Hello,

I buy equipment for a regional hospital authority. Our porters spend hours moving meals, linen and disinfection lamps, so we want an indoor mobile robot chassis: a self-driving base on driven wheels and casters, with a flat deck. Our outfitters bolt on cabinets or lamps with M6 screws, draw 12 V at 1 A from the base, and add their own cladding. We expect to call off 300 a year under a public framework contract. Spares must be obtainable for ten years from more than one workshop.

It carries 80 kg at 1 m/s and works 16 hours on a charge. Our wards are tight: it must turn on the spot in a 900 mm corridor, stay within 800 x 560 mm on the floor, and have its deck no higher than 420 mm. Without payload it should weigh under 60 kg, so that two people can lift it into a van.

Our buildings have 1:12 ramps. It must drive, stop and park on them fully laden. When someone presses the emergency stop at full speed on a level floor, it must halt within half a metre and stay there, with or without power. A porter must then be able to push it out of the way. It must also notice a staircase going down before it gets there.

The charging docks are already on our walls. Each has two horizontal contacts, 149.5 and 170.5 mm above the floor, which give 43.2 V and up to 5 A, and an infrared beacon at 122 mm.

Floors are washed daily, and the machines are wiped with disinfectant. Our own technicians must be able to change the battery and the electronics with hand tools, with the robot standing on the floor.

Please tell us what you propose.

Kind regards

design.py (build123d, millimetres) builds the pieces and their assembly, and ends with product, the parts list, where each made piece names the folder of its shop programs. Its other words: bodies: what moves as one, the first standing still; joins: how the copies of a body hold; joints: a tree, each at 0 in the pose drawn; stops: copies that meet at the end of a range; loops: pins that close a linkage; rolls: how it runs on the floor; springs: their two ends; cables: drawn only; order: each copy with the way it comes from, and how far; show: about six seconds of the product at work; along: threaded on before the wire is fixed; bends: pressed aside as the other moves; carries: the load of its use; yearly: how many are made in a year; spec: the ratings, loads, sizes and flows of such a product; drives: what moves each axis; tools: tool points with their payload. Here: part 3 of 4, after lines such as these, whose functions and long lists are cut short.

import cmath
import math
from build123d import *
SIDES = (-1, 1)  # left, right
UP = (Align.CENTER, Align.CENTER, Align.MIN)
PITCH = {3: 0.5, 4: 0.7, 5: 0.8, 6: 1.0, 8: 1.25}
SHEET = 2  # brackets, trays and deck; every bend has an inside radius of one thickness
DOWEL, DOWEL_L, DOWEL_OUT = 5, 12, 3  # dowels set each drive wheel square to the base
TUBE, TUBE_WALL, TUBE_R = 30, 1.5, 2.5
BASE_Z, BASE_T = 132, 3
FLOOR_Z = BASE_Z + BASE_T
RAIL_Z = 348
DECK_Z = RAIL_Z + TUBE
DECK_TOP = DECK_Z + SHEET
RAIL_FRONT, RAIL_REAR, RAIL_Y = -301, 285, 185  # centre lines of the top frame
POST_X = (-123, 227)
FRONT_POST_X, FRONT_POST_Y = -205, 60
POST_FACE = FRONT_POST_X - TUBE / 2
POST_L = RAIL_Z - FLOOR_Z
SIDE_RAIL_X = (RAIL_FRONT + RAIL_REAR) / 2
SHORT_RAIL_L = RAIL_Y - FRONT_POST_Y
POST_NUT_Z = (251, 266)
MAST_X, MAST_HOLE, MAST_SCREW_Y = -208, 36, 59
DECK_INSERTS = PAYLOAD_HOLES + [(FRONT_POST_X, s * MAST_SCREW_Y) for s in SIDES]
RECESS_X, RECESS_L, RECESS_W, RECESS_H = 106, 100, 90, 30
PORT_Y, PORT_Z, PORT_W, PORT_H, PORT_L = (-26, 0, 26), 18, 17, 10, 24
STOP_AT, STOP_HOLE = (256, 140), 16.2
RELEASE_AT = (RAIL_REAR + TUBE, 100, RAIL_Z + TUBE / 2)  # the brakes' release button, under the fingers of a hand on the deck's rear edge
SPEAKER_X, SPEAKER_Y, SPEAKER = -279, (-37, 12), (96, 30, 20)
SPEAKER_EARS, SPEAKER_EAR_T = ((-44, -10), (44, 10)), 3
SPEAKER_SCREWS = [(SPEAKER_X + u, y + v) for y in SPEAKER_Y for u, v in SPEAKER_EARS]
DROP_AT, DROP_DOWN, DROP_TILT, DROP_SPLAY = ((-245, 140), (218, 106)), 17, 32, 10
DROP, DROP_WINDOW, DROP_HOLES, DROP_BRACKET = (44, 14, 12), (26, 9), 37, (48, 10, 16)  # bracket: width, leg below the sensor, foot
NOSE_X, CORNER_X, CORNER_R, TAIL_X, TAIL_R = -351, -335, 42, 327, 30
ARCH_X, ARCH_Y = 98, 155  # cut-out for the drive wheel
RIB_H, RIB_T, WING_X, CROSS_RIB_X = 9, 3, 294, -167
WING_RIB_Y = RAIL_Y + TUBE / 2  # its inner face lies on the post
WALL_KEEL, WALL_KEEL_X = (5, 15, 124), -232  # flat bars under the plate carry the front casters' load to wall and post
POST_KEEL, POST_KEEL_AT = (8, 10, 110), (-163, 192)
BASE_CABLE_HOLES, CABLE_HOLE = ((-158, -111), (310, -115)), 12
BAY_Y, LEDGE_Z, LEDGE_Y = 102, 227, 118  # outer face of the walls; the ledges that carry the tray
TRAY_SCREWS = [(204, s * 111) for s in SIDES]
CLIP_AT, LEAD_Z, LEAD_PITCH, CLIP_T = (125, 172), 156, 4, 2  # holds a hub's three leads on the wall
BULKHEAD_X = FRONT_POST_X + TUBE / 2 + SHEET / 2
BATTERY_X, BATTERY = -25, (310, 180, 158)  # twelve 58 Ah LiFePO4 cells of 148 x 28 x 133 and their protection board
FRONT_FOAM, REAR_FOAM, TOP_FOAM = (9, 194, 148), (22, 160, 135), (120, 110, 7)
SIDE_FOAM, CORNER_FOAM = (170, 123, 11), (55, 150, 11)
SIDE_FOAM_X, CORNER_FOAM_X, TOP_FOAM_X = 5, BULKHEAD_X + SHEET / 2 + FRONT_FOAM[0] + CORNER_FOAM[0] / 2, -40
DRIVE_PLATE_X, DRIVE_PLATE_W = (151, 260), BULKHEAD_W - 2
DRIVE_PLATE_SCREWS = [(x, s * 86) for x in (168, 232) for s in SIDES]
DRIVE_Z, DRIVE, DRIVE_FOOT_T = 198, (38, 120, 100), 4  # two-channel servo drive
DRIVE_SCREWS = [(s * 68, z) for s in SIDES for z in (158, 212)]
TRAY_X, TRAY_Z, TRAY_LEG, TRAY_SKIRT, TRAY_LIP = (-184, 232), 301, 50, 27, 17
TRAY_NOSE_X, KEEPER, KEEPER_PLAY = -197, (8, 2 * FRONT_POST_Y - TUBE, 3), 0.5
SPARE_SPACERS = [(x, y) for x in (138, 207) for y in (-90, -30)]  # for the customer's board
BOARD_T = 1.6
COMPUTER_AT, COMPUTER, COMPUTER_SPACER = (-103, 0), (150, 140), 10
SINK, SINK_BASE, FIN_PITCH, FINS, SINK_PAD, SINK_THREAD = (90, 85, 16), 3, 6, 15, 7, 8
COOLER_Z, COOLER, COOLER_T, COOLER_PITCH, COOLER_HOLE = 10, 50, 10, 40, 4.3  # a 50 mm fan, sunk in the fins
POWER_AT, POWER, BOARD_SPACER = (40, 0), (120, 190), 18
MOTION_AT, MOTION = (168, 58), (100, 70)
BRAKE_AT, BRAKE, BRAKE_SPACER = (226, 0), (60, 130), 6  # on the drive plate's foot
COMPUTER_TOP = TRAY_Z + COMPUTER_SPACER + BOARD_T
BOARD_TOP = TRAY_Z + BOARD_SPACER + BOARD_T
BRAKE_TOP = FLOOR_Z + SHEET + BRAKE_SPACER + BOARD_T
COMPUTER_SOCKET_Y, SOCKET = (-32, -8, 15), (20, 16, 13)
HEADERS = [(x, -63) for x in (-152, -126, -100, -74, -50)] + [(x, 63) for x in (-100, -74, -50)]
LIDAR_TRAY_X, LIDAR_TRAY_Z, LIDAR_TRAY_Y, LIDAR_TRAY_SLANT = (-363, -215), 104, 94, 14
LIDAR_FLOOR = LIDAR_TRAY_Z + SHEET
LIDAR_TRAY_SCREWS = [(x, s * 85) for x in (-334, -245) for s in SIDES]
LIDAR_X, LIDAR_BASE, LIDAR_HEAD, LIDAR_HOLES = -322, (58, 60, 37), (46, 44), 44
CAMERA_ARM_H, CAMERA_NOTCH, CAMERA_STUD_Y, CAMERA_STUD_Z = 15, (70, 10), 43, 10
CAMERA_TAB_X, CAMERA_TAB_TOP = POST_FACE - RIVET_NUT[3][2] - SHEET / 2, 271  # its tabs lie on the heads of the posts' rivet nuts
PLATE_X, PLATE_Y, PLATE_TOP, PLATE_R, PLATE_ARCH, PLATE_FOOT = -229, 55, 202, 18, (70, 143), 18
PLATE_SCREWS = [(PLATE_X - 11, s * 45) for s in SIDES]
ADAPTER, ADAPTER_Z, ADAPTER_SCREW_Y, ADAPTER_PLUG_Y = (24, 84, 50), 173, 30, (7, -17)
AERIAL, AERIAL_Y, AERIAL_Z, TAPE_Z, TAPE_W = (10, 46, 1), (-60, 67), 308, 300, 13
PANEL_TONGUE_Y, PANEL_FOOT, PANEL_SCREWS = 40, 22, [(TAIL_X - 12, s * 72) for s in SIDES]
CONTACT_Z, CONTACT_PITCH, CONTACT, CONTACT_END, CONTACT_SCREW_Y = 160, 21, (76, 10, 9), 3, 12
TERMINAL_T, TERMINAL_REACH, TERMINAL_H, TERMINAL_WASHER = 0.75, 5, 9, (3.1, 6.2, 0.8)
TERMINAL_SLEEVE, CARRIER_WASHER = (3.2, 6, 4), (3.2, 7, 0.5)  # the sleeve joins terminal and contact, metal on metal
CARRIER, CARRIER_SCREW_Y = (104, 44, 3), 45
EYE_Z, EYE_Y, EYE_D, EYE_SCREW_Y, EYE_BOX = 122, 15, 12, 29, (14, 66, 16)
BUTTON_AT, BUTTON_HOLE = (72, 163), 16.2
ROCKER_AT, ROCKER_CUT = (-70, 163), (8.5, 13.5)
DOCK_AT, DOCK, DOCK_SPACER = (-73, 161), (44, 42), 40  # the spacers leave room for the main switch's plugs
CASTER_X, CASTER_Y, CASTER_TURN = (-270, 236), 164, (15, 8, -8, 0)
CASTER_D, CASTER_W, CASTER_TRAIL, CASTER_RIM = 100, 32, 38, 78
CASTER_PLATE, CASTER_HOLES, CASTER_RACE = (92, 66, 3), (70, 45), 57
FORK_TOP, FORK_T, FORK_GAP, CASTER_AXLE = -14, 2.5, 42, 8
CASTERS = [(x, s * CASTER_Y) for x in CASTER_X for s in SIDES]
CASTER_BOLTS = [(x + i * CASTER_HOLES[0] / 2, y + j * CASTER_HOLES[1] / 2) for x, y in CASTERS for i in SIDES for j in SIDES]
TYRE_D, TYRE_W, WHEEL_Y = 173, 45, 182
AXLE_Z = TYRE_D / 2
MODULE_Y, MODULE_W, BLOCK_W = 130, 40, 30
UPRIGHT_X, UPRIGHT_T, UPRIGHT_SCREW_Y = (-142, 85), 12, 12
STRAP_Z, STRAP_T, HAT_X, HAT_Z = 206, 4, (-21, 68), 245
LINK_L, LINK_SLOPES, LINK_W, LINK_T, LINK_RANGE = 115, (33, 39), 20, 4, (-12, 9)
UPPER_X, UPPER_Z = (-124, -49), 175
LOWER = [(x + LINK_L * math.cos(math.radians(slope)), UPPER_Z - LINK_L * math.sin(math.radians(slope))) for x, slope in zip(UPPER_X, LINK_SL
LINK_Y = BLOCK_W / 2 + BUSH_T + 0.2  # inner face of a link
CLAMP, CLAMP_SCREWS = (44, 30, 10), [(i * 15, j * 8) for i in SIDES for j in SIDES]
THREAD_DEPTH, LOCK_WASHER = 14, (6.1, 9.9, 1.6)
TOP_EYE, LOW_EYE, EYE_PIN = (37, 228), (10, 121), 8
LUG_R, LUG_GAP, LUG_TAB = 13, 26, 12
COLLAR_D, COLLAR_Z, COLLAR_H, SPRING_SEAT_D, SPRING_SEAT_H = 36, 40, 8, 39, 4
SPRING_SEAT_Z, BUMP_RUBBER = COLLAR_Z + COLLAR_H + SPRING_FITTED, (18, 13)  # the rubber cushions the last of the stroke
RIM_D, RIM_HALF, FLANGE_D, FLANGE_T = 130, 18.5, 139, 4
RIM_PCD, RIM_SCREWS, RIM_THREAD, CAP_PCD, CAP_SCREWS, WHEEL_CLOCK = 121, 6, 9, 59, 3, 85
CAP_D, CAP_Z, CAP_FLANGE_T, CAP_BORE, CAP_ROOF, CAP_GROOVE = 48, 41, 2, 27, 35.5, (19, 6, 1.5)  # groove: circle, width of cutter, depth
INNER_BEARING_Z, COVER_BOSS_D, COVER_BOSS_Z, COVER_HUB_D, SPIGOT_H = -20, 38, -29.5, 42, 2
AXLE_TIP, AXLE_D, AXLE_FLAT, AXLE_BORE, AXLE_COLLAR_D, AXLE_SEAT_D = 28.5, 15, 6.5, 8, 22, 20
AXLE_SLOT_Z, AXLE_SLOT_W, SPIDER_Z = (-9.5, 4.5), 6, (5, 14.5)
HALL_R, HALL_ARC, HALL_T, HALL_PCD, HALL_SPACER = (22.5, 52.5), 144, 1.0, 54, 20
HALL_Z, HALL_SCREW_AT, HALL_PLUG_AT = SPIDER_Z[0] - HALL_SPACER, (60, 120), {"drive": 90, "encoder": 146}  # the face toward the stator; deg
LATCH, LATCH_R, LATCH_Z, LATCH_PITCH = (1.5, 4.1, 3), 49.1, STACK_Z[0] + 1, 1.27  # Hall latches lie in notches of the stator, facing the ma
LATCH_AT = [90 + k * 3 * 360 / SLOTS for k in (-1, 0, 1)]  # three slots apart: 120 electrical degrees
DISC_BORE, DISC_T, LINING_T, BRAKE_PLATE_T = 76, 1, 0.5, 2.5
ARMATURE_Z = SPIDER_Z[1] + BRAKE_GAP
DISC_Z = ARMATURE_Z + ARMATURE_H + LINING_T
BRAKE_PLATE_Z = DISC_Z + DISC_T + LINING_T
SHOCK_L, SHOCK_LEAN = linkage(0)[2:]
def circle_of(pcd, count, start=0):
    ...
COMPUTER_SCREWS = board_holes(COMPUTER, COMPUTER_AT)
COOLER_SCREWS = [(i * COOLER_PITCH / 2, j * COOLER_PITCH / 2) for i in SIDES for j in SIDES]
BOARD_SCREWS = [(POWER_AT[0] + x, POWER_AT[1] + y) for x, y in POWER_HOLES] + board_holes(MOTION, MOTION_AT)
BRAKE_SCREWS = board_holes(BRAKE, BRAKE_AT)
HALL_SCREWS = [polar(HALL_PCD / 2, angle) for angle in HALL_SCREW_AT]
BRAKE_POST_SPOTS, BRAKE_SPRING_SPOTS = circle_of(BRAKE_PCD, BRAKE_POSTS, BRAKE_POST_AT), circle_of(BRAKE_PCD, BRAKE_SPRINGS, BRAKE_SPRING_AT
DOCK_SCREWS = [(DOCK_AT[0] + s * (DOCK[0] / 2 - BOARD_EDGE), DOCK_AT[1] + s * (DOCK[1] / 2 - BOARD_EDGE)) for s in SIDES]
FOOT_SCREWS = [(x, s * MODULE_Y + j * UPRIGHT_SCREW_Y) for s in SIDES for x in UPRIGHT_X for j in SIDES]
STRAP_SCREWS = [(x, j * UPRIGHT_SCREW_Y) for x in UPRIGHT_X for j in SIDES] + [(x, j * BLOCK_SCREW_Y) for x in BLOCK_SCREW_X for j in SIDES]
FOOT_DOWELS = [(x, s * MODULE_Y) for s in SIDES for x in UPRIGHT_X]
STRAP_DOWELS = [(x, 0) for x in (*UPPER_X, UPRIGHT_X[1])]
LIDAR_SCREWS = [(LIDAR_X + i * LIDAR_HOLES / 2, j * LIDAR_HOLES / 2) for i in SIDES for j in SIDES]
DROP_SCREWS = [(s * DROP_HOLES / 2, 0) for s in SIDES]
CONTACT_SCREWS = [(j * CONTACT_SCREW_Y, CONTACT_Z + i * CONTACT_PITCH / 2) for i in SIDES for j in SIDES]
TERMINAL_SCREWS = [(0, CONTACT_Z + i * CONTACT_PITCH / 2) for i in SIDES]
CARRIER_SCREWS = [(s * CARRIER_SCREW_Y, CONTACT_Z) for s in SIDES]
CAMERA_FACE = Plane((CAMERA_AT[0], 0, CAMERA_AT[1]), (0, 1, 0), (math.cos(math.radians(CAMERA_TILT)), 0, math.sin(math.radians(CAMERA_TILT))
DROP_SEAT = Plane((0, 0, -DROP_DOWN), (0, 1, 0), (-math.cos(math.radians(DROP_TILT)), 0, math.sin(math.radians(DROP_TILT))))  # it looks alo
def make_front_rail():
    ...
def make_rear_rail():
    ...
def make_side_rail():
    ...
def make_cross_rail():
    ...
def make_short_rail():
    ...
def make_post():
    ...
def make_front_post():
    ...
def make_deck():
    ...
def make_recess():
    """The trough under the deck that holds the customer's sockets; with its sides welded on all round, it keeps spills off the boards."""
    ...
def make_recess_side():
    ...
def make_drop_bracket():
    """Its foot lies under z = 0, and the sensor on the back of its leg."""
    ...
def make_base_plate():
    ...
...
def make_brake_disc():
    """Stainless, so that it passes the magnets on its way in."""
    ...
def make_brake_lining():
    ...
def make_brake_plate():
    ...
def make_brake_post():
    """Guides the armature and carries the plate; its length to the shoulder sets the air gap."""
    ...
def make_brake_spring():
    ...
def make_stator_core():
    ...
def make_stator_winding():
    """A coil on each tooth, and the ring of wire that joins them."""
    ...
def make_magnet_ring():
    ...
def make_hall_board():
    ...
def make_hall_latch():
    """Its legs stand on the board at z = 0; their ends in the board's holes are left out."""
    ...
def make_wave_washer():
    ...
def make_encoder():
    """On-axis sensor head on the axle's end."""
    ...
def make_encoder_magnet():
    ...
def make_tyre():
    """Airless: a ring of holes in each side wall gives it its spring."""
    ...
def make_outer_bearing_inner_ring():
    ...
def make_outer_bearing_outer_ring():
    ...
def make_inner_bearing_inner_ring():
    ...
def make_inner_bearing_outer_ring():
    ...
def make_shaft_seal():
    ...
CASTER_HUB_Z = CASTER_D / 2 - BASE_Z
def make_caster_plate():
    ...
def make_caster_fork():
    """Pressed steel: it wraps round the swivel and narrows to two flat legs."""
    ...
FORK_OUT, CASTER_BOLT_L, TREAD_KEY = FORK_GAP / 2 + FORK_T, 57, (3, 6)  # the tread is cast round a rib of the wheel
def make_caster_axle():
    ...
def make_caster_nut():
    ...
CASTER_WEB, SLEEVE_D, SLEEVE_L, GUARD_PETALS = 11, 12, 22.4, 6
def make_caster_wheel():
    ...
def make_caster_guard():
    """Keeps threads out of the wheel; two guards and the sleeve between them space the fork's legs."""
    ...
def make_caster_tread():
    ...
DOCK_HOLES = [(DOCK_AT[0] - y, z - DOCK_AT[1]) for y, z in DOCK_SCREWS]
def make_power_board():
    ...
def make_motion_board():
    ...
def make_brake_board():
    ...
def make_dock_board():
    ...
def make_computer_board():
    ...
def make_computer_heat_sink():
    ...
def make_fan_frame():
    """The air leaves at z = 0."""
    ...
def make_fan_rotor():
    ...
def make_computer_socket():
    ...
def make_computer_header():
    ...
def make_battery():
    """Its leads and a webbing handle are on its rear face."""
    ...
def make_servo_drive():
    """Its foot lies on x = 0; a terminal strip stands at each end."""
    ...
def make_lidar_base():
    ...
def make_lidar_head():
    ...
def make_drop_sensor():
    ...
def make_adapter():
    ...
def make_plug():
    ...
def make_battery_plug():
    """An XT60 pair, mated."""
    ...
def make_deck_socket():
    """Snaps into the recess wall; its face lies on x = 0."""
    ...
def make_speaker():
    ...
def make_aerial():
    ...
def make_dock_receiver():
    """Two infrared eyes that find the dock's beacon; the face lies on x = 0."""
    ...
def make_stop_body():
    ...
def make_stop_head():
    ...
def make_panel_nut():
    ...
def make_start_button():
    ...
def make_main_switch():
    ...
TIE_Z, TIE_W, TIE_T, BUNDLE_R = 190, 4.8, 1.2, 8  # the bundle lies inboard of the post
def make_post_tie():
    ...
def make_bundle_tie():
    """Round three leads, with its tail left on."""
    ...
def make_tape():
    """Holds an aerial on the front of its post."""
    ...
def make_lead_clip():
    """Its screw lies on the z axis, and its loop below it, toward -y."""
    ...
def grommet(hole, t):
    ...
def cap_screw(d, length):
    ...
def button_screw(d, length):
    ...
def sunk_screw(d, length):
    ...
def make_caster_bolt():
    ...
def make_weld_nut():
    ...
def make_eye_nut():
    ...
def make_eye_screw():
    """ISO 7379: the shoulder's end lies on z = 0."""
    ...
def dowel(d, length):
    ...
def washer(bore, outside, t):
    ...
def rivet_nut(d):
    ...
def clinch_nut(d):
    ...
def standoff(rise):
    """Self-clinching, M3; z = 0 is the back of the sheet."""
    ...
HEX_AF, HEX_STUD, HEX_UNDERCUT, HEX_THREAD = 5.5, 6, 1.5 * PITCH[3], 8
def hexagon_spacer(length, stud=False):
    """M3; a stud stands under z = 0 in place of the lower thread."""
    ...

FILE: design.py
def make_ring_terminal():
    """Its barrel is bent up, clear of the screw's head."""
    with BuildPart() as terminal:
        with BuildSketch():
            Circle(5.7 / 2)
            Rectangle(TERMINAL_REACH, 2.8, align=(Align.MIN, Align.CENTER))
            Circle(3.2 / 2, mode=Mode.SUBTRACT)
        extrude(amount=TERMINAL_T)
        with Locations((TERMINAL_REACH, 0)):
            Cylinder(3.3 / 2, TERMINAL_H, align=UP)
    return terminal.part


# Places

def facing(at, way, x_dir=None):
    """A place whose z points the given way."""
    return Plane(origin=at, x_dir=x_dir, z_dir=way).location


X, Y, Z = Vector(1, 0, 0), Vector(0, 1, 0), Vector(0, 0, 1)
MODULES = [Pos(0, s * MODULE_Y, 0) for s in SIDES]
HUBS = [facing((0, s * WHEEL_Y, AXLE_Z), s * Y, -s * X) for s in SIDES]
WHEELS = [hub * Rot(0, 0, WHEEL_CLOCK) for hub in HUBS]
SHOCKS = [module * Pos(LOW_EYE[0], 0, LOW_EYE[1]) * Rot(0, SHOCK_LEAN, 0) for module in MODULES]
PIVOTS = [(x, s * MODULE_Y, z) for s in SIDES for upper, lower in zip(UPPER_X, LOWER) for x, z in ((upper, UPPER_Z), lower)]
PIVOT_ENDS = [facing(p, f * Y) for p in PIVOTS for f in SIDES]
LINKS = [Pos(x, s * MODULE_Y + f * (LINK_Y + LINK_T / 2), UPPER_Z) * Rot(0, slope, 0) * Pos(LINK_L / 2, 0) * Rot(90, 0, 0)
         for s in SIDES for x, slope in zip(UPPER_X, LINK_SLOPES) for f in SIDES]
FORKS = [Pos(x, y, BASE_Z) * Rot(0, 0, turn) for (x, y), turn in zip(CASTERS, CASTER_TURN)]
CASTER_HUBS = [fork * Pos(-CASTER_TRAIL, 0, CASTER_HUB_Z) * Rot(90, 0, 0) for fork in FORKS]
PANEL = facing((TAIL_X, 0, 0), X, Y)  # its inner face; x runs across, y up
PANEL_OUT = PANEL * Pos(0, 0, SHEET)
DOCK_BOARD = facing((TAIL_X - DOCK_SPACER, *DOCK_AT), -X, -Y)
TERMINALS = [PANEL_OUT * facing((*p, CARRIER[2] - TERMINAL_SLEEVE[2]), -Z, -X) for p in TERMINAL_SCREWS]
CONTACT_SEATS = [PANEL_OUT * facing(p, -Z) for p in CONTACT_SCREWS]
DROPS = [Pos(x, s * y, DECK_Z) * Rot(0, 0, 90 - i * 90 + i * s * DROP_SPLAY) for i, (x, y) in zip(SIDES, DROP_AT) for s in SIDES]
DROP_SEATS = [place * DROP_SEAT.location for place in DROPS]
RAIL_MID, POST_MID, RIB_MID = RAIL_Z + TUBE / 2, FLOOR_Z + POST_L / 2, FLOOR_Z + RIB_H / 2
DRIVE_X = DRIVE_PLATE_X[0] + SHEET / 2
ADAPTER_X = PLATE_X + SHEET / 2
CLAMP_Z = AXLE_Z - AXLE_FLAT - CLAMP[2]
PORT_X, PORT_HEIGHT = RECESS_X - RECESS_L / 2, DECK_Z - RECESS_H + PORT_Z
SOCKET_X = COMPUTER_AT[0] - COMPUTER[0] / 2 - 2
PLUG_X, PLUG_Z = ADAPTER_X + ADAPTER[0] / 2, ADAPTER_Z + ADAPTER[2] / 2
CLIPS = [facing((CLIP_AT[0], s * BAY_Y, CLIP_AT[1]), s * Y, -s * X) for s in SIDES]
RELEASE_TAB = facing(RELEASE_AT, Y, -X)
BATTERY_PLUG = Pos(256, -86, 212) * Rot(0, 22, 0)
BUNDLE_AT, BUNDLE_WAY = Vector(-154, -119, 302), Vector(8, 0, 1).normalized()
BUNDLE_TIE = facing(BUNDLE_AT, BUNDLE_WAY, (1, -5.2, -8))

if __name__ == "__main__":
    side_rail, short_rail, post, front_post = make_side_rail(), make_short_rail(), make_post(), make_front_post()
    wing_rim, wing_rib, cross_rib, weld_nut, recess_side = make_wing_rim(), make_wing_rib(), make_cross_rib(), make_weld_nut(), make_recess_side()
    deck_insert, post_insert, camera_stud, side_foam, corner_foam = rivet_nut(6), rivet_nut(3), standoff(6), make_side_foam(), make_corner_foam()
    wall_keel, post_keel, drop_bracket, m3_nut, m4_nut = make_wall_keel(), make_post_keel(), make_drop_bracket(), clinch_nut(3), clinch_nut(4)
    caster_plate, caster_fork, caster_axle, caster_nut = make_caster_plate(), make_caster_fork(), make_caster_axle(), make_caster_nut()
    caster_wheel, caster_tread, caster_guard, caster_bolt = make_caster_wheel(), make_caster_tread(), make_caster_guard(), make_caster_bolt()
    caster_sleeve = washer(CASTER_AXLE + 0.1, SLEEVE_D, SLEEVE_L)
    front_upright, rear_upright, module_dowel = make_front_upright(), make_rear_upright(), dowel(DOWEL, DOWEL_L)
    strap, outer_lug, inner_lug = make_strap(), make_outer_lug(), make_inner_lug()
    pivot_block, axle_block, axle_clamp, link = make_pivot_block(), make_axle_block(), make_axle_clamp(), make_link()
    pivot_pin, bush, link_washer, lock_washer = make_pivot_pin(), make_bush(), washer(5.3, 15, 1), washer(*LOCK_WASHER)
    shock_body, shock_rod, shock_collar, spring = make_shock_body(), make_shock_rod(), make_shock_collar(), make_spring()
    bump_rubber, eye_screw, eye_nut, eye_pin = make_bump_rubber(), make_eye_screw(), make_eye_nut(), dowel(EYE_PIN, BLOCK_W)
    hub_housing, hub_cover, rim_ring, hub_cap, tyre = make_hub_housing(), make_hub_cover(), make_rim_ring(), make_hub_cap(), make_tyre()
    axle, stator_carrier, stator_core, stator_winding = make_axle(), make_stator_carrier(), make_stator_core(), make_stator_winding()
    magnet_ring, hall_board, encoder, encoder_magnet, seal = make_magnet_ring(), make_hall_board(), make_encoder(), make_encoder_magnet(), make_shaft_seal()
    outer_in, outer_out = make_outer_bearing_inner_ring(), make_outer_bearing_outer_ring()
    inner_in, inner_out, wave_washer = make_inner_bearing_inner_ring(), make_inner_bearing_outer_ring(), make_wave_washer()
    hall_latch, hall_spacer = make_hall_latch(), hexagon_spacer(HALL_SPACER, stud=True)
    brake_coil, brake_spring, brake_post, brake_armature = make_brake_coil(), make_brake_spring(), make_brake_post(), make_brake_armature()
    brake_disc, brake_lining, brake_plate, sunk_m3x16 = make_brake_disc(), make_brake_lining(), make_brake_plate(), sunk_screw(3, 16)
    dock_spacer, brake_spacer = hexagon_spacer(DOCK_SPACER), standoff(BRAKE_SPACER)
    socket, header, plug, deck_socket, speaker = make_computer_socket(), make_computer_header(), make_plug(), make_deck_socket(), make_speaker()
    drop_sensor, contact, aerial, tape, panel_nut = make_drop_sensor(), make_contact(), make_aerial(), make_tape(), make_panel_nut()
    short_spacer, long_spacer, base_grommet, lead_clip = standoff(COMPUTER_SPACER), standoff(BOARD_SPACER), grommet(CABLE_HOLE, BASE_T), make_lead_clip()
    ring_terminal, terminal_sleeve = make_ring_terminal(), washer(*TERMINAL_SLEEVE)
    terminal_washer, carrier_washer = washer(*TERMINAL_WASHER), washer(*CARRIER_WASHER)
    m3x6, m3x8, m3x10, m3x12, m3x16 = [button_screw(3, length) for length in (6, 8, 10, 12, 16)]
    m4x8, m4x10 = button_screw(4, 8), button_screw(4, 10)
    m4x6, m5x10, m6x16, m6x25, m4x12 = button_screw(4, 6), cap_screw(5, 10), cap_screw(6, 16), cap_screw(6, 25), sunk_screw(4, 12)
    assembly = Compound(children=[
        Pos(0, 0, BASE_Z) * make_base_plate(),  # Base plate-1
        Pos(0, 0, DECK_Z) * make_deck(),  # Deck-1
        facing((RAIL_FRONT, 0, RAIL_MID), Y, Z) * make_front_rail(),  # Front rail-1
        facing((RAIL_REAR, 0, RAIL_MID), Y, Z) * make_rear_rail(),  # Rear rail-1
        *[facing((SIDE_RAIL_X, s * RAIL_Y, RAIL_MID), X, Z) * side_rail for s in SIDES],  # Side rail
        facing((0, 0, RAIL_MID), Y, -Z) * make_cross_rail(),  # Cross rail-1
        *[facing((FRONT_POST_X, s * (RAIL_Y - TUBE / 2 - SHORT_RAIL_L / 2), RAIL_MID), s * Y, Z) * short_rail for s in SIDES],  # Short rail
        *[Pos(x, s * RAIL_Y, POST_MID) * post for x in POST_X for s in SIDES],  # Post
        *[facing((FRONT_POST_X, s * FRONT_POST_Y, POST_MID), Z, -X) * front_post for s in SIDES],  # Front post
        *[facing((0, 0, RIB_MID), i * s * Z, i * X) * wing_rim for i in SIDES for s in SIDES],  # Wing rim
        *[facing((i * (ARCH_X + WING_X) / 2, s * WING_RIB_Y, FLOOR_Z), s * Y, -s * X) * wing_rib for i in SIDES for s in SIDES],  # Wing rib
        *[facing((CROSS_RIB_X, s * (WING_RIB_Y + BAY_Y) / 2, FLOOR_Z), -X, -Y) * cross_rib for s in SIDES],  # Cross rib
        *[facing((WALL_KEEL_X - WALL_KEEL[2] / 2, s * (BAY_Y - SHEET / 2), BASE_Z - WALL_KEEL[1] / 2), X, Y) * wall_keel for s in SIDES],  # Wall keel
        *[facing((POST_KEEL_AT[0] - POST_KEEL[2] / 2, s * POST_KEEL_AT[1], BASE_Z - POST_KEEL[1] / 2), X, Y) * post_keel for s in SIDES],  # Post keel
        Pos(0, 0, 0) * make_left_wall(),  # Left wall-1
        Pos(0, 0, 0) * make_right_wall(),  # Right wall-1
        facing((BULKHEAD_X - SHEET / 2, 0, FLOOR_Z), X, Y) * make_bulkhead(),  # Bulkhead-1
        Pos(0, 0, 0) * make_tray_stand(),  # Tray stand-1
        Pos(FRONT_POST_X + (TUBE - KEEPER[0]) / 2, 0, TRAY_Z + KEEPER_PLAY) * make_tray_keeper(),  # Tray keeper-1
        Pos(RECESS_X, 0, DECK_Z - RECESS_H) * make_recess(),  # Recess-1
        *[facing((RECESS_X, s * RECESS_W / 2, DECK_Z - RECESS_H), s * Y, -s * X) * recess_side for s in SIDES],  # Recess side
        *[place * drop_bracket for place in DROPS],  # Drop bracket
        RELEASE_TAB * make_release_tab(),  # Release tab-1
        *[Pos(x, y, FLOOR_Z) * weld_nut for x, y in CASTER_BOLTS],  # Weld nut
        *[Pos(x, y, DECK_TOP) * deck_insert for x, y in DECK_INSERTS],  # Deck insert
        *[facing((POST_FACE, s * FRONT_POST_Y, z), -X) * post_insert for s in SIDES for z in POST_NUT_Z],  # Post insert
        *[facing((x, y, DECK_Z), -Z) * m3_nut for x, y in SPEAKER_SCREWS],  # Speaker nut
        *[place * facing((0, 0, -SHEET), -Z) * m4_nut for place in CLIPS],  # Clip nut

        Pos(0, 0, 0) * make_camera_bracket(),  # Camera bracket-1
        *[CAMERA_FACE.location * facing((s * CAMERA_STUD_Y, CAMERA_STUD_Z, SHEET), -Z) * camera_stud for s in SIDES],  # Camera stud
        *[facing((CAMERA_TAB_X - SHEET / 2, s * FRONT_POST_Y, z), -X) * m3x12 for s in SIDES for z in POST_NUT_Z],  # Camera screw

        *[Pos(x, y, BASE_Z) * caster_plate for x, y in CASTERS],  # Caster plate
        *[place * caster_fork for place in FORKS],  # Caster fork
        *[place * facing((0, 0, -FORK_OUT), -Z) * caster_axle for place in CASTER_HUBS],  # Caster axle
        *[place * Pos(0, 0, FORK_OUT) * caster_nut for place in CASTER_HUBS],  # Caster nut
        *[place * caster_wheel for place in CASTER_HUBS],  # Caster wheel
        *[place * caster_tread for place in CASTER_HUBS],  # Caster tread
        *[place * Rot(turn, 0, 0) * caster_guard for place in CASTER_HUBS for turn in (0, 180)],  # Caster guard
        *[place * Pos(0, 0, -SLEEVE_L / 2) * caster_sleeve for place in CASTER_HUBS],  # Caster sleeve
        *[facing((x, y, BASE_Z - CASTER_PLATE[2]), -Z) * caster_bolt for x, y in CASTER_BOLTS],  # Caster bolt

        *[m * Pos(UPRIGHT_X[0], 0, FLOOR_Z) * front_upright for m in MODULES],  # Front upright
        *[m * Pos(UPRIGHT_X[1], 0, FLOOR_Z) * rear_upright for m in MODULES],  # Rear upright
        *[Pos(x, y, FLOOR_Z - DOWEL_OUT) * module_dowel for x, y in FOOT_DOWELS],  # Foot dowel
        *[m * Pos(x, y, STRAP_Z + DOWEL_OUT - DOWEL_L) * module_dowel for m in MODULES for x, y in STRAP_DOWELS],  # Strap dowel
        *[m * strap for m in MODULES],  # Strap
        *[facing((TOP_EYE[0], s * (MODULE_Y + (LUG_GAP + STRAP_T) / 2), TOP_EYE[1]), -Y, X) * outer_lug for s in SIDES],  # Outer lug
        *[facing((TOP_EYE[0], s * (MODULE_Y - (LUG_GAP + STRAP_T) / 2), TOP_EYE[1]), -Y, X) * inner_lug for s in SIDES],  # Inner lug
        *[m * pivot_block for m in MODULES],  # Pivot block
        *[m * axle_block for m in MODULES],  # Axle block
        *[m * Pos(0, 0, CLAMP_Z) * axle_clamp for m in MODULES],  # Axle clamp
        *[place * link for place in LINKS],  # Link
        *[facing(p, Y) * pivot_pin for p in PIVOTS],  # Pivot pin
        *[end * Pos(0, 0, BLOCK_W / 2) * bush for end in PIVOT_ENDS],  # Bush
        *[end * Pos(0, 0, LINK_Y + LINK_T) * link_washer for end in PIVOT_ENDS],  # Link washer
        *[end * Pos(0, 0, LINK_Y + LINK_T + 1) * m5x10 for end in PIVOT_ENDS],  # Link screw
        *[place * shock_body for place in SHOCKS],  # Shock body
        *[place * shock_rod for place in SHOCKS],  # Shock rod
        *[place * Pos(0, 0, SPRING_SEAT_Z) * bump_rubber for place in SHOCKS],  # Bump rubber
        *[place * Pos(0, 0, COLLAR_Z) * shock_collar for place in SHOCKS],  # Shock collar
        *[place * Pos(0, 0, COLLAR_Z + COLLAR_H) * spring for place in SHOCKS],  # Spring
        *[facing((TOP_EYE[0], s * (MODULE_Y - LUG_GAP / 2), TOP_EYE[1]), s * Y) * eye_screw for s in SIDES],  # Eye screw
        *[facing((TOP_EYE[0], s * (MODULE_Y - LUG_GAP / 2 - STRAP_T), TOP_EYE[1]), -s * Y, X) * eye_nut for s in SIDES],  # Eye nut
        *[m * facing((LOW_EYE[0], -BLOCK_W / 2, LOW_EYE[1]), Y) * eye_pin for m in MODULES],  # Eye pin
        *[m * Pos(x, y, STRAP_Z + STRAP_T) * lock_washer for m in MODULES for x, y in STRAP_SCREWS],  # Strap washer
        *[m * Pos(x, y, STRAP_Z + STRAP_T + LOCK_WASHER[2]) * m6x16 for m in MODULES for x, y in STRAP_SCREWS],  # Strap screw
        *[facing((x, y, BASE_Z), -Z) * lock_washer for x, y in FOOT_SCREWS],  # Foot washer
        *[facing((x, y, BASE_Z - LOCK_WASHER[2]), -Z) * m6x16 for x, y in FOOT_SCREWS],  # Foot screw
        *[m * facing((x, y, CLAMP_Z), -Z) * lock_washer for m in MODULES for x, y in CLAMP_SCREWS],  # Clamp washer
        *[m * facing((x, y, CLAMP_Z - LOCK_WASHER[2]), -Z) * m6x25 for m in MODULES for x, y in CLAMP_SCREWS],  # Clamp screw

        *[hub * axle for hub in HUBS],  # Axle
        *[hub * stator_carrier for hub in HUBS],  # Stator carrier
        *[hub * stator_core for hub in HUBS],  # Stator core
        *[hub * stator_winding for hub in HUBS],  # Stator winding
        *[hub * facing((x, y, SPIDER_Z[0]), -Z) * hall_spacer for hub in HUBS for x, y in HALL_SCREWS],  # Hall spacer
        *[hub * Pos(0, 0, HALL_Z - HALL_T) * hall_board for hub in HUBS],  # Hall board
        *[hub * Rot(0, 0, angle) * Pos(LATCH_R, 0, HALL_Z) * hall_latch for hub in HUBS for angle in LATCH_AT],  # Hall latch
        *[hub * facing((x, y, HALL_Z - HALL_T), -Z) * m3x6 for hub in HUBS for x, y in HALL_SCREWS],  # Hall screw
        *[hub * Pos(0, 0, COIL_FLOOR) * brake_coil for hub in HUBS],  # Brake coil
        *[hub * Pos(x, y, SPRING_FLOOR) * brake_spring for hub in HUBS for x, y in BRAKE_SPRING_SPOTS],  # Brake spring
        *[hub * Pos(x, y, SPIDER_Z[1]) * brake_post for hub in HUBS for x, y in BRAKE_POST_SPOTS],  # Brake post
        *[hub * Pos(0, 0, ARMATURE_Z) * brake_armature for hub in HUBS],  # Brake armature
        *[wheel * Pos(0, 0, DISC_Z) * brake_disc for wheel in WHEELS],  # Brake disc
        *[wheel * Pos(0, 0, DISC_Z + z) * brake_lining for wheel in WHEELS for z in (-LINING_T, DISC_T)],  # Brake lining
        *[hub * Pos(0, 0, BRAKE_PLATE_Z) * brake_plate for hub in HUBS],  # Brake plate
        *[hub * Pos(x, y, BRAKE_PLATE_Z + BRAKE_PLATE_T) * sunk_m3x16 for hub in HUBS for x, y in BRAKE_POST_SPOTS],  # Brake plate screw
        *[hub * Pos(0, 0, AXLE_TIP) * encoder for hub in HUBS],  # Encoder
        *[hub * Pos(0, 0, WASHER_Z) * wave_washer for hub in HUBS],  # Wave washer
        *[hub * Pos(0, 0, RIM_HALF) * outer_in for hub in HUBS],  # Outer bearing inner ring
        *[hub * Pos(0, 0, INNER_BEARING_Z) * inner_in for hub in HUBS],  # Inner bearing inner ring
        *[wheel * Pos(0, 0, RIM_HALF) * outer_out for wheel in WHEELS],  # Outer bearing outer ring
        *[wheel * Pos(0, 0, INNER_BEARING_Z) * inner_out for wheel in WHEELS],  # Inner bearing outer ring
        *[wheel * Pos(0, 0, COVER_BOSS_Z) * seal for wheel in WHEELS],  # Shaft seal
        *[wheel * hub_housing for wheel in WHEELS],  # Hub housing
        *[wheel * magnet_ring for wheel in WHEELS],  # Magnet ring
        *[wheel * hub_cover for wheel in WHEELS],  # Hub cover
        *[wheel * hub_cap for wheel in WHEELS],  # Hub cap
        *[wheel * Pos(0, 0, CAP_ROOF) * encoder_magnet for wheel in WHEELS],  # Encoder magnet
        *[wheel * Pos(0, 0, RIM_HALF) * rim_ring for wheel in WHEELS],  # Rim ring
        *[wheel * tyre for wheel in WHEELS],  # Tyre
        *[wheel * Pos(x, y, RIM_HALF + FLANGE_T) * m4x12 for wheel in WHEELS for x, y in circle_of(RIM_PCD, RIM_SCREWS)],  # Ring screw
        *[wheel * facing((x, y, COVER_Z), -Z) * m4x12 for wheel in WHEELS for x, y in circle_of(RIM_PCD, RIM_SCREWS)],  # Cover screw
        *[wheel * Pos(x, y, CAP_FLANGE_Z) * m3x6 for wheel in WHEELS for x, y in circle_of(CAP_PCD, CAP_SCREWS, 60)],  # Cap screw

        Pos(BATTERY_X, 0, FLOOR_Z) * make_battery(),  # Battery-1
        Pos(BULKHEAD_X + (SHEET + FRONT_FOAM[0]) / 2, 0, FLOOR_Z) * make_front_foam(),  # Front foam-1
        Pos(DRIVE_PLATE_X[0] - (SHEET + REAR_FOAM[0]) / 2, 0, FLOOR_Z) * make_rear_foam(),  # Rear foam-1
        *[facing((SIDE_FOAM_X, s * (BAY_Y - SHEET), FLOOR_Z + SIDE_FOAM[1] / 2), -s * Y, X) * side_foam for s in SIDES],  # Side foam
        *[facing((CORNER_FOAM_X, s * (BAY_Y - SHEET), FLOOR_Z + CORNER_FOAM[1] / 2), -s * Y, X) * corner_foam for s in SIDES],  # Corner foam
        facing((TOP_FOAM_X, 0, TRAY_Z - SHEET), -Z, X) * make_top_foam(),  # Top foam-1
        BATTERY_PLUG * make_battery_plug(),  # Battery plug-1

        Pos(0, 0, 0) * make_drive_plate(),  # Drive plate-1
        *[Pos(x, y, FLOOR_Z + SHEET) * m4_nut for x, y in DRIVE_PLATE_SCREWS],  # Drive plate nut
        *[facing((x, y, BASE_Z), -Z) * m4x8 for x, y in DRIVE_PLATE_SCREWS],  # Drive plate screw
        *[facing((DRIVE_X - SHEET, y, z), -X) * m4_nut for y, z in DRIVE_SCREWS],  # Drive nut
        Pos(DRIVE_X, 0, DRIVE_Z) * make_servo_drive(),  # Servo drive-1
        *[facing((DRIVE_X + DRIVE_FOOT_T, y, z), X) * m4x8 for y, z in DRIVE_SCREWS],  # Drive screw
        *[Pos(x, y, FLOOR_Z) * brake_spacer for x, y in BRAKE_SCREWS],  # Brake spacer
        Pos(*BRAKE_AT, BRAKE_TOP - BOARD_T) * make_brake_board(),  # Brake board-1
        *[Pos(x, y, BRAKE_TOP) * m3x6 for x, y in BRAKE_SCREWS],  # Brake screw

        Pos(0, 0, 0) * make_electronics_tray(),  # Electronics tray-1
        *[Pos(x, y, LEDGE_Z + SHEET) * m4_nut for x, y in TRAY_SCREWS],  # Tray nut
        *[facing((x, y, LEDGE_Z - SHEET), -Z) * m4x8 for x, y in TRAY_SCREWS],  # Tray screw
        *[Pos(x, y, TRAY_Z - SHEET) * short_spacer for x, y in COMPUTER_SCREWS],  # Short spacer
        *[Pos(x, y, TRAY_Z - SHEET) * long_spacer for x, y in BOARD_SCREWS + SPARE_SPACERS],  # Long spacer

        Pos(*COMPUTER_AT, COMPUTER_TOP - BOARD_T) * make_computer_board(),  # Computer board-1
        Pos(*COMPUTER_AT, COMPUTER_TOP) * make_computer_heat_sink(),  # Computer heat sink-1
        Pos(*COMPUTER_AT, COMPUTER_TOP + COOLER_Z) * make_fan_frame(),  # Fan frame-1
        Pos(*COMPUTER_AT, COMPUTER_TOP + COOLER_Z) * make_fan_rotor(),  # Fan rotor-1
        *[Pos(*COMPUTER_AT, COMPUTER_TOP + COOLER_Z + COOLER_T) * Pos(*p) * m3x16 for p in COOLER_SCREWS],  # Fan screw
        *[Pos(SOCKET_X + SOCKET[0] / 2, y, COMPUTER_TOP) * socket for y in COMPUTER_SOCKET_Y],  # Computer socket
        *[Pos(x, y, COMPUTER_TOP) * header for x, y in HEADERS],  # Computer header
        Pos(*POWER_AT, BOARD_TOP - BOARD_T) * make_power_board(),  # Power board-1
        Pos(*MOTION_AT, BOARD_TOP - BOARD_T) * make_motion_board(),  # Motion board-1
        *[Pos(x, y, COMPUTER_TOP) * m3x6 for x, y in COMPUTER_SCREWS],  # Computer screw
        *[Pos(x, y, BOARD_TOP) * m3x6 for x, y in BOARD_SCREWS],  # Board screw

        Pos(0, 0, 0) * make_lidar_tray(),  # Lidar tray-1
        *[facing((x, y, BASE_Z - SHEET), -Z) * m4x10 for x, y in LIDAR_TRAY_SCREWS],  # Lidar tray screw
        Pos(LIDAR_X, 0, LIDAR_FLOOR) * make_lidar_base(),  # Lidar base-1
        Pos(LIDAR_X, 0, LIDAR_FLOOR + LIDAR_BASE[2]) * make_lidar_head(),  # Lidar head-1
        *[facing((x, y, LIDAR_TRAY_Z), -Z) * m3x8 for x, y in LIDAR_SCREWS],  # Sensor screw
        *[seat * drop_sensor for seat in DROP_SEATS],  # Drop sensor
        *[seat * facing((*p, -SHEET), -Z) * m3x8 for seat in DROP_SEATS for p in DROP_SCREWS],  # Drop screw
        Pos(0, 0, 0) * make_adapter_plate(),  # Adapter plate-1
        *[facing((x, y, LIDAR_TRAY_Z), -Z) * m4_nut for x, y in PLATE_SCREWS],  # Plate nut
        *[Pos(x, y, LIDAR_FLOOR + SHEET) * m4x6 for x, y in PLATE_SCREWS],  # Plate screw
        Pos(ADAPTER_X, 0, ADAPTER_Z) * make_adapter(),  # Lidar adapter-1
        *[facing((ADAPTER_X - SHEET, s * ADAPTER_SCREW_Y, ADAPTER_Z), -X) * m3x8 for s in SIDES],  # Adapter screw
        *[Pos(PLUG_X, y, PLUG_Z) * plug for y in ADAPTER_PLUG_Y],  # Plug
        facing((POST_FACE, AERIAL_Y[0], AERIAL_Z), -X, Y) * aerial,  # Left aerial-1
        facing((POST_FACE, AERIAL_Y[1], AERIAL_Z), -X, Y) * aerial,  # Right aerial-1
        *[Pos(POST_FACE, s * FRONT_POST_Y, TAPE_Z) * tape for s in SIDES],  # Tape

        PANEL * make_rear_panel(),  # Rear panel-1
        *[Pos(x, y, FLOOR_Z + SHEET) * m4_nut for x, y in PANEL_SCREWS],  # Rear panel nut
        *[facing((x, y, BASE_Z), -Z) * m4x8 for x, y in PANEL_SCREWS],  # Rear panel screw
        *[PANEL * facing(p, -Z) * m4_nut for p in CARRIER_SCREWS],  # Carrier nut
        PANEL_OUT * Pos(0, CONTACT_Z) * make_contact_carrier(),  # Contact carrier-1
        *[PANEL_OUT * Pos(0, CONTACT_Z + s * CONTACT_PITCH / 2, CARRIER[2]) * Rot(90, 0, 0) * contact for s in SIDES],  # Contact
        *[place * carrier_washer for place in CONTACT_SEATS],  # Contact washer
        *[place * Pos(0, 0, CARRIER_WASHER[2]) * m3x8 for place in CONTACT_SEATS],  # Contact screw
        *[place * Pos(0, 0, -TERMINAL_SLEEVE[2]) * terminal_sleeve for place in TERMINALS],  # Terminal sleeve
        *[place * ring_terminal for place in TERMINALS],  # Ring terminal
        *[place * Pos(0, 0, TERMINAL_T) * terminal_washer for place in TERMINALS],  # Terminal washer
        *[place * Pos(0, 0, TERMINAL_T + TERMINAL_WASHER[2]) * m3x10 for place in TERMINALS],  # Terminal screw
        *[PANEL_OUT * Pos(*p, CARRIER[2]) * m4x8 for p in CARRIER_SCREWS],  # Carrier screw
        Pos(TAIL_X, 0, EYE_Z) * make_dock_receiver(),  # Dock receiver-1
        *[PANEL_OUT * Pos(s * EYE_SCREW_Y, EYE_Z) * m3x8 for s in SIDES],  # Receiver screw
        *[PANEL * facing(p, -Z) * dock_spacer for p in DOCK_SCREWS],  # Dock spacer
        *[PANEL_OUT * Pos(*p) * m3x8 for p in DOCK_SCREWS],  # Spacer screw
        DOCK_BOARD * make_dock_board(),  # Dock board-1
        *[DOCK_BOARD * Pos(*p, BOARD_T) * m3x6 for p in DOCK_HOLES],  # Dock screw
        PANEL_OUT * Pos(*BUTTON_AT) * make_start_button(),  # Start button-1
        PANEL * Pos(*BUTTON_AT) * panel_nut,  # Start button nut-1
        PANEL_OUT * Pos(*ROCKER_AT) * make_main_switch(),  # Main switch-1

        Pos(*STOP_AT, DECK_TOP) * make_stop_body(),  # Stop button body-1
        Pos(*STOP_AT, DECK_TOP) * make_stop_head(),  # Stop button head-1
        Pos(*STOP_AT, DECK_Z) * panel_nut,  # Stop button nut-1
        RELEASE_TAB * Pos(0, 0, SHEET) * make_start_button(),  # Release button-1
        RELEASE_TAB * panel_nut,  # Release button nut-1
        *[Pos(PORT_X, y, PORT_HEIGHT) * deck_socket for y in PORT_Y],  # Deck socket
        *[Pos(SPEAKER_X, y, DECK_TOP) * speaker for y in SPEAKER_Y],  # Speaker
        *[Pos(x, y, DECK_TOP + SPEAKER_EAR_T) * m3x8 for x, y in SPEAKER_SCREWS],  # Speaker screw
        Pos(POST_X[1], -RAIL_Y, TIE_Z) * make_post_tie(),  # Post tie-1
        BUNDLE_TIE * make_bundle_tie(),  # Bundle tie-1
        *[Pos(x, y, FLOOR_Z) * base_grommet for x, y in BASE_CABLE_HOLES],  # Grommet
        Pos(MAST_X, 0, DECK_TOP) * grommet(MAST_HOLE, SHEET),  # Deck grommet-1
        *[place * lead_clip for place in CLIPS],  # Lead clip
        *[place * Pos(0, 0, CLIP_T) * m4x6 for place in CLIPS],  # Clip screw
    ])


# The product

HANDS = ("left", "right")
CASTER_NAMES = ("front left", "front right", "rear left", "rear right")
BLACK, BRIGHT, STEEL, ALUMINIUM = "#2b2b2f paint", "zinc steel", "mild steel S235", "aluminium 6061-T6"


def copies(name, count, group=0):
    """The names of so many copies, of the first group or a later one."""
    return [f"{name}-{group * count + k + 1}" for k in range(count)]


def made(name, material=STEEL, finish=BLACK, **more):
    return {name: {"folder": name.lower().replace(" ", "_"), "material": material, "finish": finish, **more}}


def bought(name, what, material=None, finish=None, grams=None, **more):
    given = {"material": material, "finish": finish, "grams": grams, **more}
    return {name: {"bought": what, **{key: value for key, value in given.items() if value is not None}}}


def thread(d, start, end, male=False, pitch=None):
    return {"male": male, "d": d, "pitch": pitch or PITCH[d], "from": list(start), "to": list(end)}


def put(names, way=None, travel=30, **more):
    names = [names] if isinstance(names, str) else names
    return {"put": names, **({"from": list(way), "travel": travel} if way else {}), **more}


def group(name, *steps):
    return {"group": name, "steps": list(steps)}


def hinge(name, on, moves, at, axis=Y, span=None, **more):
    return {"name": name, "type": "hinge", "on": on, "moves": moves, "at": list(at), "axis": list(axis), **({"range": list(span)} if span else {}), **more}


CASTER = "swivel caster, top plate 92 x 66, 100 x 32 grey rubber wheel on ball bearings, 80 kg"
SHOCK = "oil shock absorber for a coil spring, 131 mm between 8 mm eyes, 35 stroke, with preload collar, 27.5 mm spring pilots and bump rubber"
MOTOR = "frameless outer-rotor hub motor 112 x 24, 27 slots, 30 poles, notched for Hall latches, 36 V 200 W, 6 N m rated, 18 N m peak"
NAVIGATOR = "navigation computer 12 V 20 W with heat sink, WiFi, audio amplifier, USB and Ethernet"
FAN = "axial fan 50 x 50 x 10, 12 V, 18 m3/h"
LIDAR = "single-line lidar, 270 degrees, 25 m, 12 V 4 W"
STOP = "low emergency stop mushroom for a 16 mm hole, twist release, 2 NC 3 A"
START = "short stainless push button for a 16 mm hole, momentary, 3 A"
ANTENNA = "self-adhesive 2.4 and 5 GHz strip aerial"

pieces = {}
for entry in [
    *[made(name) for name in ("Base plate", "Deck", "Front rail", "Rear rail", "Side rail", "Cross rail", "Short rail", "Post", "Front post", "Wing rim",
                              "Wing rib", "Cross rib", "Wall keel", "Post keel", "Left wall", "Right wall", "Bulkhead", "Camera bracket", "Rear panel",
                              "Recess", "Recess side", "Drop bracket", "Tray stand", "Tray keeper", "Drive plate", "Electronics tray", "Lidar tray",
                              "Adapter plate", "Strap", "Outer lug", "Inner lug", "Rim ring", "Release tab")],
    made("Front upright", ALUMINIUM, "dark grey anodised"), made("Rear upright", ALUMINIUM, "aluminium"),
    made("Link", finish=BRIGHT), made("Axle clamp", finish=BRIGHT), made("Pivot pin", "stainless steel 303", "stainless steel"),
    *[made(name, ALUMINIUM, "black anodised") for name in ("Pivot block", "Axle block", "Hub housing", "Hub cover", "Hub cap")],
    made("Axle", "steel C45", "blackened steel"), made("Spring", "spring steel", "black paint"),
    *[made(name, finish="phosphated steel") for name in ("Stator carrier", "Brake armature", "Brake plate")],
    made("Brake disc", "stainless steel 304", "stainless steel"), made("Brake post", "stainless steel 303", "stainless steel"),
    made("Brake spring", "spring steel", "phosphated steel"),
    made("Contact", "brass C360", "brass"), made("Contact carrier", "acetal (POM)", "black plastic"),
    *[made(f"{place} foam", "foam", "white foam") for place in ("Front", "Rear", "Side", "Corner", "Top")],
    *[made(f"{kind} board", "FR4", "green") for kind in ("Power", "Motion", "Brake", "Dock", "Hall")],

    bought("Weld nut", "hexagon weld nut DIN 929 M8", STEEL, BLACK, 5, threads=[thread(8, (0, 0, -0.9), (0, 0, 6.5))]),
    bought("Deck insert", "blind rivet nut M6, flat head, sheet 3-5.5, steel", BRIGHT, "blackened steel", 4.7, threads=[thread(6, (0, 0, -10), (0, 0, -16.5))]),
    bought("Post insert", "blind rivet nut M3, flat head, sheet 0.5-2, steel", BRIGHT, BRIGHT, 0.9, threads=[thread(3, (0, 0, -4.5), (0, 0, -8.2))]),
    bought("Camera stud", "STANDOFF M3x8", finish=BLACK),
    bought("Caster plate", CASTER, "steel DC01", "black paint", 200), bought("Caster fork", CASTER, "steel DC01", "black paint", 260),
    bought("Caster axle", CASTER, BRIGHT, BRIGHT, 28, threads=[thread(8, (0, 0, 22 - CASTER_BOLT_L), (0, 0, -CASTER_BOLT_L), True)]),
    bought("Caster nut", CASTER, BRIGHT, BRIGHT, 5, threads=[thread(8, (0, 0, 0), (0, 0, 8))]),
    bought("Caster wheel", CASTER, "PP", "#eceef0 plastic", 75), bought("Caster guard", CASTER, "PP", "#c4c6c8 plastic", 10),
    bought("Caster tread", CASTER, "rubber", "#5a5a5e rubber", 90), bought("Caster sleeve", CASTER, BRIGHT, BRIGHT, 11), bought("Caster bolt", "ISO4017 M8x16"),
    bought("Bush", "flanged plain bush 10 x 12 x 10, flange 18, plastic", "filled pa6 with solid lubricant", "dark grey plastic", 0.71),
    bought("Link washer", "large or penny washer ISO7093 M5, 15 x 1, zinc steel", BRIGHT, BRIGHT, 1.2),
    *[bought(f"{use} washer", "spring lock washer M6, DIN 7980, square section, 6.1 x 9.9 x 1.6", BRIGHT, BRIGHT, 0.6) for use in ("Strap", "Foot", "Clamp")],
    bought("Shock body", SHOCK, "steel C45", "chrome", 95, threads=[thread(20, (0, 0, 17), (0, 0, 62), True, 1)]),
    bought("Bump rubber", SHOCK, "rubber", "black rubber", 3),
    bought("Shock rod", SHOCK, "aluminium 6061-T6", "aluminium", 60),
    bought("Shock collar", SHOCK, "aluminium 6061-T6", "chrome", 11, threads=[thread(20, (0, 0, 0), (0, 0, COLLAR_H), False, 1)]),
    bought("Eye screw", "shoulder screw 8 x 30, M6, ISO 7379, 12.9", "alloy steel 12.9", "blackened steel", 19,
           threads=[thread(6, (0, 0, -2.6), (0, 0, -11), True)]),
    bought("Eye nut", "ISO7040 M6"), bought("Eye pin", "ISO2338 8x30"),
    *[bought(f"{use} dowel", f"ISO2338 {DOWEL}x{DOWEL_L}") for use in ("Foot", "Strap")],
    bought("Stator core", MOTOR, "electrical steel M400-50A", "steel", 480), bought("Stator winding", MOTOR, "copper", "copper", 380),
    bought("Magnet ring", MOTOR, "neodymium magnets in a steel ring", "nickel", 330),
    bought("Brake coil", "self-bonded solenoid coil with twin lead, 300 turns of 0.315 wire, 8.5 ohm, 2.5 W holding, class F", "copper", "copper", 29),
    bought("Brake lining", "friction lining ring 88 x 76 x 0.5, resin-bonded aramid, static friction 0.4 dry on steel", "phenolic laminate", "brown plastic"),
    bought("Encoder", "on-axis magnetic encoder, 1024 lines, 5 V", "PA6", "black plastic", 4),
    bought("Encoder magnet", "diametrically magnetised neodymium disc 6 x 3 for on-axis encoders", "neodymium", "nickel", 0.6),
    bought("Hall latch", "bipolar Hall latch SS41F, flat TO-92, 5 V", "epoxy", "black plastic", 0.1),
    bought("Hall spacer", "male-female hexagon standoff M3 x 20 + 6, 5.5 across flats, brass", "brass", "brass", 4.45,
           threads=[thread(3, (0, 0, -HEX_UNDERCUT), (0, 0, -HEX_STUD), True), thread(3, (0, 0, HALL_SPACER), (0, 0, HALL_SPACER - HEX_STUD))]),
    bought("Dock spacer", "hexagon standoff M3 x 40, female-female, 5.5 across flats, brass", "brass", "brass", 8.16,
           threads=[thread(3, (0, 0, 0), (0, 0, HEX_THREAD)), thread(3, (0, 0, DOCK_SPACER), (0, 0, DOCK_SPACER - HEX_THREAD))]),
    *[bought(f"{place} bearing {ring} ring", f"BEARING {size}") for place, size in (("Outer", 6002), ("Inner", 6003)) for ring in ("inner", "outer")],
    bought("Shaft seal", "rotary shaft seal 17 x 30 x 7, type A, nbr", "rubber", "black rubber", 7.4),
    bought("Wave washer", "wave spring washer for bearing 608, 21.6 x 17.8 x 0.3, 30 N", "spring steel", "bright steel", 0.28, flexible=True),
    bought("Tyre", "airless honeycomb tyre 173 x 45 for a 130 rim", "rubber NR", "#28282b rubber", 430),
    bought("Battery", "lithium (LiFePO4) battery pack 38.6 V 58 Ah 2239 Wh with handle, protection board and thermistor", "PVC", "#1e1a20 plastic", 15300),
    bought("Battery plug", "XT60 plug pair, keyed, 60 A", "PA6", "#f0a020 plastic", 8),
    bought("Servo drive", "two-channel hub servo drive 24 to 48 V, 15 A a channel, 30 A peak, CAN, enable input, brake output, soft start",
           "aluminium 6063-T6", "black anodised", 430),
    bought("Computer board", NAVIGATOR, "FR4", "#14421f plastic", 110),
    bought("Computer heat sink", NAVIGATOR, "aluminium 6063-T6", "black anodised", 100,
           threads=[thread(3, (*p, COOLER_Z), (*p, COOLER_Z - SINK_THREAD)) for p in COOLER_SCREWS]),
    bought("Fan frame", FAN, "pbt, glass-filled", "black plastic", 13.9),
    bought("Fan rotor", FAN, "pbt, glass-filled, on a steel ring magnet", "dark grey plastic", 9.6),
    bought("Computer socket", NAVIGATOR, "steel DC01", "nickel", 5), bought("Computer header", NAVIGATOR, "PA6", "#e8e2d0 plastic", 1),
    *[bought(name, f"STANDOFF M3x{SHEET + rise}", finish=BLACK)
      for name, rise in (("Short spacer", COMPUTER_SPACER), ("Long spacer", BOARD_SPACER), ("Brake spacer", BRAKE_SPACER))],
    *[bought(f"{use} nut", f"CLINCH M{d}", finish=BLACK)
      for d, uses in {3: ("Speaker",), 4: ("Tray", "Clip", "Drive", "Drive plate", "Rear panel", "Carrier", "Plate")}.items() for use in uses],
    bought("Ring terminal", "crimp ring terminal M3, bare, 0.5-1.5 mm2", "copper, tinned", "tin", 0.4),
    bought("Terminal sleeve", "round spacer M3 x 4, bore 3.2, outside 6, tinned brass", "brass", "tin", 0.7), bought("Contact washer", "ISO7089 M3"),
    bought("Terminal washer", "spring lock washer M3, DIN 127 B, 3.1 x 6.2 x 0.8", BRIGHT, BRIGHT, 0.1),
    bought("Lidar base", LIDAR, "aluminium A380", "#232326 paint", 130,
           threads=[thread(3, (x - LIDAR_X, y, 0), (x - LIDAR_X, y, 8)) for x, y in LIDAR_SCREWS]),
    bought("Lidar head", LIDAR, "PC", "gloss black plastic", 50),
    bought("Drop sensor", "time-of-flight drop sensor 5 V 0.35 W, 0.1 to 2 m, 100 Hz, switch output", "ABS", "black plastic", 5,
           threads=[thread(3, (s * DROP_HOLES / 2, 0, 0), (s * DROP_HOLES / 2, 0, 6)) for s in SIDES]),
    bought("Lidar adapter", "USB to Ethernet adapter 5 V 1 W", "ABS", "black plastic", 70,
           threads=[thread(3, (0, s * ADAPTER_SCREW_Y, 0), (7, s * ADAPTER_SCREW_Y, 0)) for s in SIDES]),
    bought("Plug", "moulded data plug, keyed", "PVC", "black plastic", 5),
    bought("Left aerial", ANTENNA, "FR4", "#5a5650 plastic", 1), bought("Right aerial", ANTENNA, "FR4", "#d8404a plastic", 1),
    bought("Tape", "black cloth tape, 13 mm", "fabric", "black fabric", 0.2, flexible=True),
    bought("Dock receiver", "infrared dock receiver 5 V with two eyes", "ABS", "black plastic", 14,
           threads=[thread(3, (0, s * EYE_SCREW_Y, 0), (-7, s * EYE_SCREW_Y, 0)) for s in SIDES]),
    *[entry for use in ("Start", "Release") for entry in (
        bought(f"{use} button", START, "stainless steel 304", "stainless steel", 16, threads=[thread(16, (0, 0, 0), (0, 0, -15), True, 1)]),
        bought(f"{use} button nut", START, "brass C360", "nickel", 2.4, threads=[thread(16, (0, 0, 0), (0, 0, -3), False, 1)]))],
    bought("Main switch", "snap-in miniature rocker switch, 1-pole, 3 A", "PA6", "black plastic", 2),
    bought("Stop button body", STOP, "PA6", "black plastic", 10, threads=[thread(16, (0, 0, 0), (0, 0, -10), True, 1)]),
    bought("Stop button head", STOP, "PA6", "red plastic", 6),
    bought("Stop button nut", STOP, "PA6", "grey plastic", 1.5, threads=[thread(16, (0, 0, 0), (0, 0, -3), False, 1)]),
    bought("Deck socket", "snap-in panel socket, keyed", "PA6", "light grey plastic", 6),
    bought("Speaker", "boxed speaker 8 ohm 3 W, 96 x 30", "ABS", "#303034 plastic", 45),
    bought("Grommet", "push-in grommet, 8 bore, for a 12 hole in 3 mm plate", "rubber", "black rubber", 1, flexible=True),
    bought("Deck grommet", "push-in grommet, 32 bore, for a 36 hole in 2 mm sheet", "rubber", "black rubber", 2.5, flexible=True),
    bought("Lead clip", "nylon cable clamp for three 4 mm leads, M4", "PA6", "black plastic", 0.9),
    bought("Post tie", "white nylon cable tie, 4.8 wide, cut off at its head", "PA6", "white plastic", 0.8, flexible=True),
    bought("Bundle tie", "white nylon cable tie, 4.8 wide, 140 long", "PA6", "white plastic", 0.6, flexible=True),
    # Every screw of wheels, suspension and casters goes in with medium thread lock
    *[bought(f"{use} screw", size, finish=BRIGHT) for size, uses in {
        "ISO4762 M6x25": ("Clamp",), "ISO4762 M6x16": ("Strap", "Foot"), "ISO4762 M5x10": ("Link",), "ISO10642 M4x12": ("Ring", "Cover"),
        "ISO7380 M4x10": ("Lidar tray",), "ISO7380 M4x8": ("Drive", "Drive plate", "Rear panel", "Tray", "Carrier"), "ISO7380 M4x6": ("Plate", "Clip"),
        "ISO7380 M3x16": ("Fan",), "ISO7380 M3x12": ("Camera",), "ISO7380 M3x10": ("Terminal",), "ISO10642 M3x16": ("Brake plate",),
        "ISO7380 M3x8": ("Sensor", "Drop", "Speaker", "Adapter", "Contact", "Receiver", "Spacer"),
        "ISO7380 M3x6": ("Cap", "Hall", "Computer", "Board", "Brake", "Dock")}.items() for use in uses],
]:
    pieces.update(entry)

bodies, joints, loops, stops, springs, drives = {"frame": ["Base plate-1"]}, [], [], [], [], []

# The frame is MIG welded, in short stitches along the sheets
joins = [[name, "Base plate-1", "weld"] for name in (
    *copies("Weld nut", 16), *copies("Post", 4), *copies("Front post", 2), *copies("Wing rim", 4), *copies("Wing rib", 4), *copies("Cross rib", 2),
    *copies("Wall keel", 2), *copies("Post keel", 2), "Bulkhead-1", "Left wall-1", "Right wall-1")]
joins += [[name, "Deck-1", "weld"] for name in ("Front rail-1", "Rear rail-1", *copies("Side rail", 2), "Cross rail-1", *copies("Short rail", 2), "Recess-1",
                                                  *copies("Recess side", 2), *copies("Drop bracket", 4), "Release tab-1")]
joins += [["Release tab-1", "Rear rail-1", "weld"]]
for n, wall in ((1, "Left wall-1"), (2, "Right wall-1")):
    joins += [[f"Side rail-{n}", name, "weld"] for name in ("Front rail-1", "Rear rail-1", "Cross rail-1", f"Short rail-{n}", f"Post-{n}", f"Post-{n + 2}")]
    joins += [[f"Front post-{n}", name, "weld"] for name in (f"Short rail-{n}", "Bulkhead-1", "Tray keeper-1")] + [[f"Recess side-{n}", "Recess-1", "weld"]]
    joins += [[name, wall, "weld"] for name in ("Bulkhead-1", "Tray stand-1", f"Cross rib-{n}", f"Wing rim-{n}", f"Wing rim-{n + 2}")]
    joins += [[f"Wing rib-{m}", f"{name}-{m}", "weld"] for m in (n, n + 2) for name in ("Wing rim", "Post")] + [[f"Cross rib-{n}", f"Wing rib-{n}", "weld"]]
    joins += [[f"Side foam-{n}", wall, "glue"], [f"Corner foam-{n}", wall, "glue"]]
    joins += [[f"Tape-{n}", f"Front post-{n}", "glue"], [f"{HANDS[n - 1].title()} aerial-1", f"Front post-{n}", "glue"]]
    joins += [[f"Plug-{n}", "Lidar adapter-1", "press"]]  # it is pushed in by hand and held by its socket's springs
    joins += [[name, f"Front post-{n}", "crimp"] for name in copies("Post insert", 2, n - 1)]
TRAY_SPACERS = copies("Short spacer", len(COMPUTER_SCREWS)) + copies("Long spacer", len(BOARD_SCREWS + SPARE_SPACERS))
CLINCHED = {
    "Deck-1": copies("Speaker nut", 4), "Left wall-1": ["Clip nut-1"], "Right wall-1": ["Clip nut-2"], "Camera bracket-1": copies("Camera stud", 2),
    "Drive plate-1": copies("Drive nut", 4) + copies("Drive plate nut", 4) + copies("Brake spacer", 4),
    "Rear panel-1": copies("Carrier nut", 2) + copies("Rear panel nut", 2),
    "Electronics tray-1": TRAY_SPACERS + copies("Tray nut", 2), "Lidar tray-1": copies("Plate nut", 2)}
joins += [[name, sheet, "press"] for sheet, names in CLINCHED.items() for name in names]  # the sheet flows into a groove under each head
joins += [[name, "Deck-1", "crimp"] for name in copies("Deck insert", len(DECK_INSERTS))] + [[name, "Recess-1", "snap"] for name in copies("Deck socket", 3)]
joins += [["Front foam-1", "Bulkhead-1", "glue"], ["Rear foam-1", "Drive plate-1", "glue"], ["Top foam-1", "Electronics tray-1", "glue"],
          ["Main switch-1", "Rear panel-1", "snap"], ["Post tie-1", "Post-3", "tie"], ["Deck grommet-1", "Deck-1", "snap"],
          *[[name, "Base plate-1", "snap"] for name in copies("Grommet", 2)]]
